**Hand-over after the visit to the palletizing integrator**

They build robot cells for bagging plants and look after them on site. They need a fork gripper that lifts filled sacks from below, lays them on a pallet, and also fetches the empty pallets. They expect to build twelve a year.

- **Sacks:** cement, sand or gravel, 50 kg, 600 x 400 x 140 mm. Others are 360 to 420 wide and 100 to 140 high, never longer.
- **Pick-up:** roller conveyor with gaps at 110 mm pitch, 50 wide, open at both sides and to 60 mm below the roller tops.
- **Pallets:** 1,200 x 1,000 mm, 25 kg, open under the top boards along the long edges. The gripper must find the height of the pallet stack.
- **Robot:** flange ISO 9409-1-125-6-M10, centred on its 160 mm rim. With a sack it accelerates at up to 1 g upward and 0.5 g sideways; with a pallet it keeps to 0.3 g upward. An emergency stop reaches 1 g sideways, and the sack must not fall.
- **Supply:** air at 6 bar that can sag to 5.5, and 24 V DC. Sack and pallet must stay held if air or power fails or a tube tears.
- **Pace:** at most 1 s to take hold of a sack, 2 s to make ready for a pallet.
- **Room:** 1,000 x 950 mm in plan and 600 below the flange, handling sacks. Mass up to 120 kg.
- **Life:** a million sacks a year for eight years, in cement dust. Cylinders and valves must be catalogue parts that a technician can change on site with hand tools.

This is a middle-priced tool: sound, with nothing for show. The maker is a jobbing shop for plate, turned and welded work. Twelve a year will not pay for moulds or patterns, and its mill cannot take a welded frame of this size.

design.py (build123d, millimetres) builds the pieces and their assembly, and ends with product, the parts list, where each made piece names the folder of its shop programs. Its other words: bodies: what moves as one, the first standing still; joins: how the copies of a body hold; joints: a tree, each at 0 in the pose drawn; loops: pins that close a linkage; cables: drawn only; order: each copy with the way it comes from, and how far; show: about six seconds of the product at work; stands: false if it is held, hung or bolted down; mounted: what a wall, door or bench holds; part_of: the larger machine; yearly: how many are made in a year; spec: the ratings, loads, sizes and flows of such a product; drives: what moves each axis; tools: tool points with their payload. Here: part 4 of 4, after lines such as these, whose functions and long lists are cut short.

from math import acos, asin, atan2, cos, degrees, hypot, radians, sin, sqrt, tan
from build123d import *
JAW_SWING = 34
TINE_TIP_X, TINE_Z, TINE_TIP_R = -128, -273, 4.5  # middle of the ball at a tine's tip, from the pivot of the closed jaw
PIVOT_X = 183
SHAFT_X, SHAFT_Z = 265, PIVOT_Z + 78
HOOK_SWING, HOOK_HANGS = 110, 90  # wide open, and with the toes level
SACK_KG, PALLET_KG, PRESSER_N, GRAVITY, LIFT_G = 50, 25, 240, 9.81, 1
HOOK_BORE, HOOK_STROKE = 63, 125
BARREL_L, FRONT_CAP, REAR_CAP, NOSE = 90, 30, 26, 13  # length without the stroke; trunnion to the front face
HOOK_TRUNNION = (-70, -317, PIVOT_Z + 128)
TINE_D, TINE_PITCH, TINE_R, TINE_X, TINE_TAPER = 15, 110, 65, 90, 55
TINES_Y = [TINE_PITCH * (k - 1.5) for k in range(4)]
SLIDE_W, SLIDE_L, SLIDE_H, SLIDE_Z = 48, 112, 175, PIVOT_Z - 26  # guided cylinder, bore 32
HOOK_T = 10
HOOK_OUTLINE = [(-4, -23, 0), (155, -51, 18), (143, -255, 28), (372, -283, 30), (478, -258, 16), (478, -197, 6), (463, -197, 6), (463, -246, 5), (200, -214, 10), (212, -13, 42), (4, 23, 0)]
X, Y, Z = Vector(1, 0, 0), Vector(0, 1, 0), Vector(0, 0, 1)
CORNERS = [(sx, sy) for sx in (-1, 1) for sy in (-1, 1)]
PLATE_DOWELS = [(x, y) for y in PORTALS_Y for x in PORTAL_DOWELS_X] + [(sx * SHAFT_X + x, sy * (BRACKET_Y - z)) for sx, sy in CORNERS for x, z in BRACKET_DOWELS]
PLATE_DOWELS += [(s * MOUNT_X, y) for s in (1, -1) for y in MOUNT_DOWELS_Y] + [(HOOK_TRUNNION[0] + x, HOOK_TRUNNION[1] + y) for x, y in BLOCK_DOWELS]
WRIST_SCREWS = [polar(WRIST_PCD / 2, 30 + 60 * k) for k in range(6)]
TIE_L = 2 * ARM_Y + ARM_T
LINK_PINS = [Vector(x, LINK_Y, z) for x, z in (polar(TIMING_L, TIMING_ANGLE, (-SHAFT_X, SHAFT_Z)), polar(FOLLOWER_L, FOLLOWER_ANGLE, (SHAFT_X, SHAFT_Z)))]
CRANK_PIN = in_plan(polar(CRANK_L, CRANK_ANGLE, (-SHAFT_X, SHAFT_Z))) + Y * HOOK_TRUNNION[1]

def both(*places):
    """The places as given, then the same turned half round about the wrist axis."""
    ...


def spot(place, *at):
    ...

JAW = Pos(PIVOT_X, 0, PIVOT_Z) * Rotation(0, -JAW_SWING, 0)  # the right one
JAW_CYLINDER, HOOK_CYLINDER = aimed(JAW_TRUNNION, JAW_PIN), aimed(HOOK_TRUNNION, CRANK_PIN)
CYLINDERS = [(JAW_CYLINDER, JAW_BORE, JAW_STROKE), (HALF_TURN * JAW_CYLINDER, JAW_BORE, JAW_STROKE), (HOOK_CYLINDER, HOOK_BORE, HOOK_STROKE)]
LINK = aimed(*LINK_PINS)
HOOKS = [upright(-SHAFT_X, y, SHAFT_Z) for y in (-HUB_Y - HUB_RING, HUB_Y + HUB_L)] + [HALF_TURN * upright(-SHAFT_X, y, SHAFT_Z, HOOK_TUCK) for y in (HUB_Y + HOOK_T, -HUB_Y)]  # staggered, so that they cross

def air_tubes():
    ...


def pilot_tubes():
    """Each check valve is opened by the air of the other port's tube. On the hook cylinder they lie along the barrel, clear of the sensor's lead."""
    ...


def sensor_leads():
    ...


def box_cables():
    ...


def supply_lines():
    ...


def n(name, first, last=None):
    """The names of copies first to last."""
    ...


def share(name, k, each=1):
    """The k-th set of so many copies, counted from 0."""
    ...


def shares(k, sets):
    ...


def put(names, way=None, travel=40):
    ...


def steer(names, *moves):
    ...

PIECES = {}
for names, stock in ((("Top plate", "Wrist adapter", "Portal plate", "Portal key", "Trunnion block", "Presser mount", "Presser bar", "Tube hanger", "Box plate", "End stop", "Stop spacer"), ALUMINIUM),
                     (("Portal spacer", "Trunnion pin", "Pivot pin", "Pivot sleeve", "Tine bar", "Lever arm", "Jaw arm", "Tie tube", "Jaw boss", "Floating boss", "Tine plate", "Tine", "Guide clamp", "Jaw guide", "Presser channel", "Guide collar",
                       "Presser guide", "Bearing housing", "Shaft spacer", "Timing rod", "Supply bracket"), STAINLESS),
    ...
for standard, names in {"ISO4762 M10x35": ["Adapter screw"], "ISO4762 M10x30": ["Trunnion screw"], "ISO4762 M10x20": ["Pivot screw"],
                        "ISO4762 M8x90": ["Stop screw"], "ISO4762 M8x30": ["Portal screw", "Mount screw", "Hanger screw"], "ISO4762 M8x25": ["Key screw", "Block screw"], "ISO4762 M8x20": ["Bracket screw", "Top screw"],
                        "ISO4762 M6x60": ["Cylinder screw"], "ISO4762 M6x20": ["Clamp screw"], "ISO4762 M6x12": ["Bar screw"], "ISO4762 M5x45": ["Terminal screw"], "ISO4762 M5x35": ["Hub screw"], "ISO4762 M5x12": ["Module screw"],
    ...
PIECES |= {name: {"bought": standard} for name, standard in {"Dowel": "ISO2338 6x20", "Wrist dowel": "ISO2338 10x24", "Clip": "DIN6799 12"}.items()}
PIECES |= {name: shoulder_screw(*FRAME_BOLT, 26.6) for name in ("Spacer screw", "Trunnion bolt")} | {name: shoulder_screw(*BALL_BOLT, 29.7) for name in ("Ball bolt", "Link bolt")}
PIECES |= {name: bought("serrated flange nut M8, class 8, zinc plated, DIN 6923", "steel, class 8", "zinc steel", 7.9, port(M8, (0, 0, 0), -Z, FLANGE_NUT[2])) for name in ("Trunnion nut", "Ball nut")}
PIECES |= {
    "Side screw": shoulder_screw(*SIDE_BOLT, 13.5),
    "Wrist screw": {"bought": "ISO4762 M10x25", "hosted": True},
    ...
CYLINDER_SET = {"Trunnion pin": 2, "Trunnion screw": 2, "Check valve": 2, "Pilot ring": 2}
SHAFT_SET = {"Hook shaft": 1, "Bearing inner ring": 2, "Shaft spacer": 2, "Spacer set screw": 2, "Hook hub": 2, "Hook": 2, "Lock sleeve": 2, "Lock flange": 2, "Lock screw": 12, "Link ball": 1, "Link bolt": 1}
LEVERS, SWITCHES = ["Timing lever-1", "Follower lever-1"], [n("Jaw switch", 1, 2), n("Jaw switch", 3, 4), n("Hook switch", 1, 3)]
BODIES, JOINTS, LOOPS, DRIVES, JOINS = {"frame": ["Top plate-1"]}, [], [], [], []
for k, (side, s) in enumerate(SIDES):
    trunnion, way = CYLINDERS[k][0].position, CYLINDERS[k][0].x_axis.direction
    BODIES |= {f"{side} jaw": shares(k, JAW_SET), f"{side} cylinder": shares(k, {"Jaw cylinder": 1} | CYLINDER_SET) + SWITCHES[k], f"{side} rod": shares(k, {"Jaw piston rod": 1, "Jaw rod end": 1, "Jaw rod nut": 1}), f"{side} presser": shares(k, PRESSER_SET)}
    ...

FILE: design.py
JOINS += [[dowel, "Top plate-1", "press"] for dowel in n("Dowel", 1, len(PLATE_DOWELS) + 1)] + [["Wrist dowel-1", "Wrist adapter-1", "press"], ["Crank-1", "Hook shaft-1", "weld"], ["Crank bush-1", "Crank-1", "press"]]
JOINS += [[f"Circlip-{k + j}", f"Bearing housing-{k}", "snap"] for k in (1, 3) for j in (0, 1)] + [["Gland tie-1", "Sensor gland-1", "tie"]]
JOINS += [[bush, plate, "press"] for bush, plate in zip(n("Trunnion bush", 1, 6), [f"Trunnion bracket-{k}" for k in (1, 2, 4, 3)] + n("Hook trunnion plate", 1, 2))]
JOINS += [[switch, cylinder, "clamp"] for k, cylinder in enumerate(n("Jaw cylinder", 1, 2) + ["Hook cylinder-1"]) for switch in SWITCHES[k]]
for k in range(1, 5):
    shaft = f"Hook shaft-{(k + 1) // 2}"
    JOINS += [[f"Bearing housing-{k}", f"Corner bracket-{k}", "press"], [f"Housing circlip-{k}", f"Bearing housing-{k}", "snap"], [f"Bearing inner ring-{k}", shaft, "press"],
              [f"Hook-{k}", f"Hook hub-{k}", "weld"], [f"Lock sleeve-{k}", f"Hook hub-{k}", "clamp"], [f"Lock flange-{k}", shaft, "clamp"]]
BODIES |= {"left hooks": shares(0, SHAFT_SET) + [LEVERS[0], "Crank-1", "Crank bush-1", "Ball spacer-3", "Ball nut-3"], "right hooks": shares(1, SHAFT_SET) + [LEVERS[1], "Ball spacer-4", "Ball nut-4"],
           "timing link": ["Timing rod-1"] + shares(0, {"Link rod end": 2, "Link nut": 2}), "hook cylinder": ["Hook cylinder-1"] + shares(2, CYLINDER_SET) + SWITCHES[2],
           "hook rod": ["Hook piston rod-1", "Clevis-1", "Clevis nut-1", "Clevis pin-1", "Clip-1"]}
JOINTS += [{"name": "hooks", "type": "hinge", "on": "frame", "moves": "left hooks", "at": (-SHAFT_X, 0, SHAFT_Z), "axis": (0, 1, 0), "range": (0, HOOK_SWING)},
           {"name": "right hooks", "type": "hinge", "on": "frame", "moves": "right hooks", "at": (SHAFT_X, 0, SHAFT_Z), "axis": (0, -1, 0)},
           {"name": "timing link", "type": "hinge", "on": "left hooks", "moves": "timing link", "at": tuple(LINK_PINS[0]), "axis": (0, 1, 0)},  # a rod end's ball, which only turns about its bolt here
           {"name": "hook trunnion", "type": "hinge", "on": "frame", "moves": "hook cylinder", "at": HOOK_TRUNNION, "axis": (0, 1, 0)},
           {"name": "hook stroke", "type": "slide", "on": "hook cylinder", "moves": "hook rod", "at": HOOK_TRUNNION, "axis": tuple(-HOOK_CYLINDER.x_axis.direction), "range": (0, HOOK_STROKE)}]
LOOPS += [{"between": ["hook rod", "left hooks"], "at": tuple(CRANK_PIN), "axis": (0, 1, 0)}, {"between": ["timing link", "right hooks"], "type": "ball", "at": tuple(LINK_PINS[1]), "axis": (0, 1, 0)}]
# The crank gives 107 N m where the hooks hang, and they ask 66 with a pallet; stowed it gives 80 and wide open 60, where they swing empty and ask 17. One rating stands for all
DRIVES.append({"joint": "hooks", "by": ["Hook cylinder-1", "Hook piston rod-1"], "rated": 100, "peak": 142, "speed": 75})


def portal_steps(k, out):
    """Two portal plates with their trunnion brackets; out is the way to their end of the tool."""
    def half(j, bush, bush_from):
        return [put(share("Portal plate", j)), put(share("Trunnion bracket", j), -out), put(share("Trunnion bolt", j, 2), out), put(share("Trunnion nut", j, 2), -out), put(n("Trunnion bush", bush), bush_from)]
    bushes = (1, 2) if k == 0 else (4, 3)
    return [{"group": f"inner plate {k + 1}", "steps": half(2 * k + 1, bushes[1], out)},
            {"group": f"portal {k + 1}", "steps": half(2 * k, bushes[0], -out) + [put(share("Portal spacer", k, 2), -out), put(share("Spacer screw", 2 * k, 2), out), put([f"@inner plate {k + 1}"], -out), put(share("Spacer screw", 2 * k + 1, 2), -out)]},
            put([f"@portal {k + 1}"], -Z, 220), put(share("Portal screw", k, 8), Z)]


def trunnion_steps(k):
    return [put(share(name, 2 * k + j), way) for j, way in enumerate((-Y, Y)) for name in ("Trunnion pin", "Trunnion screw")]


def dress_steps(k):
    place, _, stroke = CYLINDERS[k]
    return [put([switch], -place.x_axis.direction, BARREL_L + stroke) for switch in SWITCHES[k]] + [put(shares(2 * k + j, {"Check valve": 1, "Pilot ring": 1}), -place.z_axis.direction) for j in (0, 1)]


def shaft_steps(k):
    steps = [put(share("Hook shaft", k)), put([LEVERS[k]], -Y, 340)] + [put(["Crank-1"], -Y, 140), put(["Crank bush-1"], Y)] * (k == 0)
    seats = []
    for j, out in ((2 * k, -Y), (2 * k + 1, Y)):
        inner, outer = ([put([clip], way, 90)] * (out.Y < 0) for clip, way in zip(share("Circlip", k, 2), (-out, out)))
        seats.append({"group": f"corner {j + 1}", "steps": [put(share("Corner bracket", j)), put(share("Bearing housing", j), out), put(share("Housing circlip", j), -out), *inner]})
        steps += [put([f"@corner {j + 1}"], out, 190), put(shares(j, {"Bearing outer ring": 1, "Bearing inner ring": 1}), out, 100), *outer, put(share("Shaft spacer", j), out, 80), put(share("Spacer set screw", j), -Z)]
    return seats + [{"group": f"shaft {k + 1}", "steps": steps}, put([f"@shaft {k + 1}"], -Z, 260), put(share("Bracket screw", k, 8), Z)]


def jaw_steps(k, s):
    down, out, end = Vector(s * sin(radians(JAW_SWING)), 0, -cos(radians(JAW_SWING))), Vector(s * cos(radians(JAW_SWING)), 0, sin(radians(JAW_SWING))), Y * -s
    back = -CYLINDERS[k][0].x_axis.direction
    steps = [put(share("Tine bar", k)), put(share("Tine plate", k, 2), down), put(share("Tine", k, 4), down, 70), put(share("Guide clamp", k, 3), out), put(share("Lever arm", k), end), put(share("Jaw arm", k), -end),
             put(share("Tie tube", k), end, TIE_L + 20), put(share("Jaw boss", k), -end, 70), put(share("Floating boss", k), end, 70)]
    steps += [put(share("Jaw bush", 4 * k + j), end * (-1) ** j) for j in range(4)] + [put(share("Pivot sleeve", 2 * k + j), end * (-1) ** j, 70) for j in range(2)]
    steps += [put(share("Jaw guide", k, 3), -out, 90), put(share("Clamp screw", k, 3), -down), put(share("Clamp set screw", k, 3), -end, 20),
              put(share("Ball spacer", k), -end), put(shares(k, {"Jaw rod end": 1, "Jaw ball": 1}), -end), put(share("Ball bolt", k), -end, 60), put(share("Ball nut", k), end), put(share("Jaw rod nut", k), back),
              put(shares(k, {"Jaw cylinder": 1, "Jaw piston rod": 1}), back), *dress_steps(k)]
    return [{"group": f"jaw {k + 1}", "steps": steps}, put([f"@jaw {k + 1}"], -Z, 300), *trunnion_steps(k)]


def presser_steps(k, s):
    steps = [put(share("Presser channel", k)), put(share("Guide collar", k, 4), X * -s), put(share("Presser bar", k), -Z), put(share("Bar screw", k, 2), Z), put(shares(k, {"Presser cylinder": 1, "Presser slide": 1}), Z),
             put(share("Tooling screw", k, 4), -Z), put(share("Presser guide", k, 4), X * s, 110), put(share("Collar screw", k, 4), Z), put(share("Presser mount", k), X * s), put(share("Cylinder screw", k, 4), X * -s, 70),
             put(share("Presser flow control", k, 2), Y), put(share("Slot switch", k, 2), Z, SLIDE_H), put(share("Switch screw", k, 2), X * -s)]
    return [{"group": f"presser {k + 1}", "steps": steps}, put([f"@presser {k + 1}"], -Z, 500), put(share("Mount screw", k, 3), Z)]


def link_steps(name, first, off):
    """What holds the timing link comes in under the left shaft and over the right one."""
    return [steer(n(name, first), off, -Z * 30, -X * 400), steer(n(name, first + 1), off, X * 200)]


def hook_steps(j):
    out = Y * CORNERS[j][1]
    return [{"group": f"hook {j + 1}", "steps": [put(share("Hook", j)), put(share("Hook hub", j), out * CORNERS[j][0])]}, put([f"@hook {j + 1}"], out, 70),
            put(shares(j, {"Lock sleeve": 1, "Lock flange": 1}), out, 60), put(share("Lock screw", j, 6), out)]


ALONG_LINK, HOOK_WAY = LINK.x_axis.direction, HOOK_CYLINDER.x_axis.direction
ORDER = [put(["Top plate-1"]), put(n("Dowel", 1, 20), -Z), put(["Dowel-23"], Z), put(n("Portal key", 1, 4), -Z), put(n("Key screw", 1, 4), Z), put(["Sensor hub-1"], -Z), put(n("Hub screw", 1, 2), -Z),
         *portal_steps(0, -Y), *portal_steps(1, Y), put(["Tube hanger-1"], -Z), put(n("Hanger screw", 1, 2), Z),
         *[put([name], way, 15) for k, (clip, way) in enumerate((("Tube clip-1", -Y), ("Lead clip-1", -Z)), 1) for name in (clip, f"Clip washer-{k}", f"Clip screw-{k}")],
         {"group": "hook drive", "steps": [put(["Hook cylinder-1", "Hook piston rod-1"]), *dress_steps(2), put(["Clevis nut-1"], HOOK_WAY, 60), put(["Clevis-1"], HOOK_WAY, 60)]},
         {"group": "hook trunnion", "steps": [put(["Trunnion block-1"]), put(["Hook trunnion plate-1"], -Y), put(["Trunnion bush-5"], Y, 20), put(n("Side screw", 1, 2), -Y), put(["Hook trunnion plate-2"], Y), put(["Trunnion bush-6"], -Y, 20),
                                              put(n("Side screw", 3, 4), Y), put(["@hook drive"], -Z, 80), *trunnion_steps(2)]},
         *shaft_steps(0), *shaft_steps(1), steer(["@hook trunnion"], X * 100, -Z * 250), put(n("Dowel", 21, 22), Z), put(n("Block screw", 1, 4), Z), put(["Clevis pin-1"], Y), put(["Clip-1"], -X),
         {"group": "link", "steps": [put(["Timing rod-1"]), put(["Link nut-1"], -ALONG_LINK), put(["Link nut-2"], ALONG_LINK), put(["Link rod end-1", "Link ball-1"], -ALONG_LINK), put(["Link rod end-2", "Link ball-2"], ALONG_LINK)]},
         *jaw_steps(0, 1), *jaw_steps(1, -1),
         *link_steps("Ball spacer", 3, Y * 20), steer(["@link"], Y * 20, Z * 4, ALONG_LINK * 700), *link_steps("Link bolt", 1, Y * 50), *link_steps("Ball nut", 3, -Y * 20)]
for j, (_, sy) in enumerate(CORNERS):
    ORDER.append(put(share("Pivot pin", j), Y * sy, 110))
    ORDER += [put(share(name, 2 * j + end), Y * (sy * (-1) ** end)) for end in (0, 1) for name in ("Pivot washer", "Spring washer", "Pivot screw")]
for k, out in enumerate((-Y, -Y, Y, Y)):
    ORDER += [put(share("Stop spacer", k, 2), out), put(share("End stop", k), out), put(share("Stop screw", k, 2), out, 100)]
ORDER += [*presser_steps(0, 1), *presser_steps(1, -1),
          {"group": "sensor", "steps": [put(["Sensor post-1"]), put(["Ultrasonic sensor-1"], -Z, 110), put(["Sensor nut-1"], -Z), put(["Sensor nut-2"], Z, 90), put(["Sensor plug-1"], Z)]}, put(["@sensor"], -Y, 120),
          put(["Supply bracket-1"], Z), put(n("Top screw", 1, 4), Z), put(n("Bulkhead union", 1, 2), -X), put(["Supply socket-1"], -X), put(n("Union nut", 1, 2), X), put(["Lock nut-1"], X),
          *hook_steps(2), *hook_steps(3), *hook_steps(0), *hook_steps(1),
          {"group": "valves", "steps": [put(["Valve terminal-1", "Regulator-1", "Dump valve-1"] + n("Valve", 1, 5)), put(n("Outlet fitting", 1, 10) + ["Silencer-1"], X), put(["Pressure switch-1"], Z)]},
          {"group": "box", "steps": [put(["Valve box-1"] + n("Wall sleeve", 1, 8)), put(["Supply gland-1", "Sensor gland-1"], -Y), put(n("Lock nut", 2, 3), Y, 20), put(["@valves"], -X, 130), put(n("Sealing washer", 5, 6), X), put(n("Box screw", 5, 6), X),
                                     put(n("Inlet fitting", 1, 2), X), put(["Fieldbus module-1"], -X, 100), put(n("Module screw", 1, 2), -X, 100)]},
          put(["Box plate-1"], -X), put(n("Box plate screw", 1, 3), -X), put(["@box"], -X, 60), put(n("Sealing washer", 1, 4) + n("Sealing washer", 7, 8), -X, 100), put(n("Box screw", 1, 4) + n("Terminal screw", 1, 2), -X, 100),
          put(["Box lid-1"], -X), put(n("Lid screw", 1, 4), -X),
          {"group": "adapter", "steps": [put(["Wrist adapter-1"]), put(["Wrist dowel-1"], Z)]}, put(["@adapter"], Z), put(n("Adapter screw", 1, 6), Z, 60),
          {"put": n("Cable tie", 1, 3) + ["Gland tie-1"], "in_place": "tied"},
          # In the cell the robot sets its flange into the adapter, and the wrist screws go in from below, between the pressers
          *[steer([screw], -Z * 240, -Vector(at) / 5, -Z * 300) for screw, at in zip(n("Wrist screw", 1, 6), WRIST_SCREWS)]]

ON_TINE = spot(JAW, TINE_TIP_X / 2, TINES_Y[0], TINE_Z + TINE_D / 2)
ON_TOES = [spot(hook, HOOK_OUTLINE[6][0], (HOOK_OUTLINE[6][1] + HOOK_OUTLINE[7][1]) / 2, HOOK_T / 2) for hook in HOOKS]
product = {
    "name": "Pneumatic fork sack gripper with pallet hooks",
    "yearly": 12,
    "part_of": "palletizing robot",
    "stands": False,
    "mounted": ["Wrist adapter-1"] + n("Wrist screw", 1, 6),
    "pieces": PIECES,
    "bodies": BODIES,
    "joins": JOINS,
    "joints": JOINTS,
    "loops": LOOPS,
    "drives": DRIVES,
    "tools": [{"on": f"Tine-{4 * k + 2}", "at": tuple(spot(jaw, -PIVOT_X / 2, TINES_Y[1], TINE_Z + TINE_D / 2)), "payload_kg": SACK_KG / 2} for k, jaw in enumerate(both(JAW))]
             + [{"on": f"Hook-{k + 1}", "at": tuple(toe), "payload_kg": PALLET_KG / 4} for k, toe in enumerate(ON_TOES)],
    # Air, 6 bar from the robot: bulkhead unions, two 10 mm tubes, the terminal's soft-start and dump valve, and behind it the pressure switch.
    #   Jaws and hooks: an exhaust-centre 5/3 valve each, two 8 mm tubes, and in each cylinder port a seated check valve with its meter-out throttle.
    #   Air in one tube opens the other port's check valve through a 4 mm pilot tube. With the valve centred, the air off or any tube torn, the cylinder stays shut in.
    #   Pressers: the regulator (3 bar), a closed-centre 5/3 valve each, two 8 mm tubes and two meter-out flow controls with bleed buttons.
    # 24 V DC logic, 0.5 A, and the fieldbus: supply socket, black cable, fieldbus module.
    #   Inputs: eleven piston switches and the ultrasonic sensor by their leads, the sensor hub and the pale cable; the pressure switch by its own lead.
    #   The hooks' middle switch reports the toes level under a pallet; without one, their valve is centred there and the check valves hold them.
    # 24 V DC valves, 0.5 A, on cores of their own in the black cable: eleven 1 W coils, from the module's outputs by the multipole lead.
    #   The cell's stop circuit cuts this rail: the valves centre, the supply is dumped, and the check valves hold sack, pallet and stowed hooks.
    "cables": supply_lines() + air_tubes() + pilot_tubes() + sensor_leads() + box_cables(),
    "order": ORDER,
    "show": [{"move": {"right jaw": JAW_SWING, "left jaw": JAW_SWING}, "seconds": 0.8}, {"move": {"right presser": 95, "left presser": 95}, "seconds": 0.7}, {"move": {"right jaw": 0, "left jaw": 0}, "seconds": 0.8},
             {"move": {"right presser": 0, "left presser": 0}, "seconds": 0.6}, {"move": {"hooks": HOOK_SWING}, "seconds": 1.5}, {"move": {"hooks": HOOK_HANGS}, "seconds": 0.6}, {"move": {"hooks": 0}, "seconds": 1.3}],
    "spec": {"grams": 95000,
             # the sack in its fastest lift and the pressers bear on eight tines, a pallet at worst on two hooks; each load points down once the jaw is shut or the hook hangs
             "loads": [{"on": "Tine-1", "newtons": round((SACK_KG * GRAVITY * (1 + LIFT_G) + 2 * PRESSER_N) / 8), "way": tuple(-JAW.z_axis.direction), "at": tuple(ON_TINE)},
                       {"on": "Hook-1", "newtons": round(PALLET_KG * GRAVITY / 2), "way": tuple(X), "at": tuple(ON_TOES[0])}],
             "volts": 24, "mates": [["Wrist adapter-1", "PCD 125"]]},
}
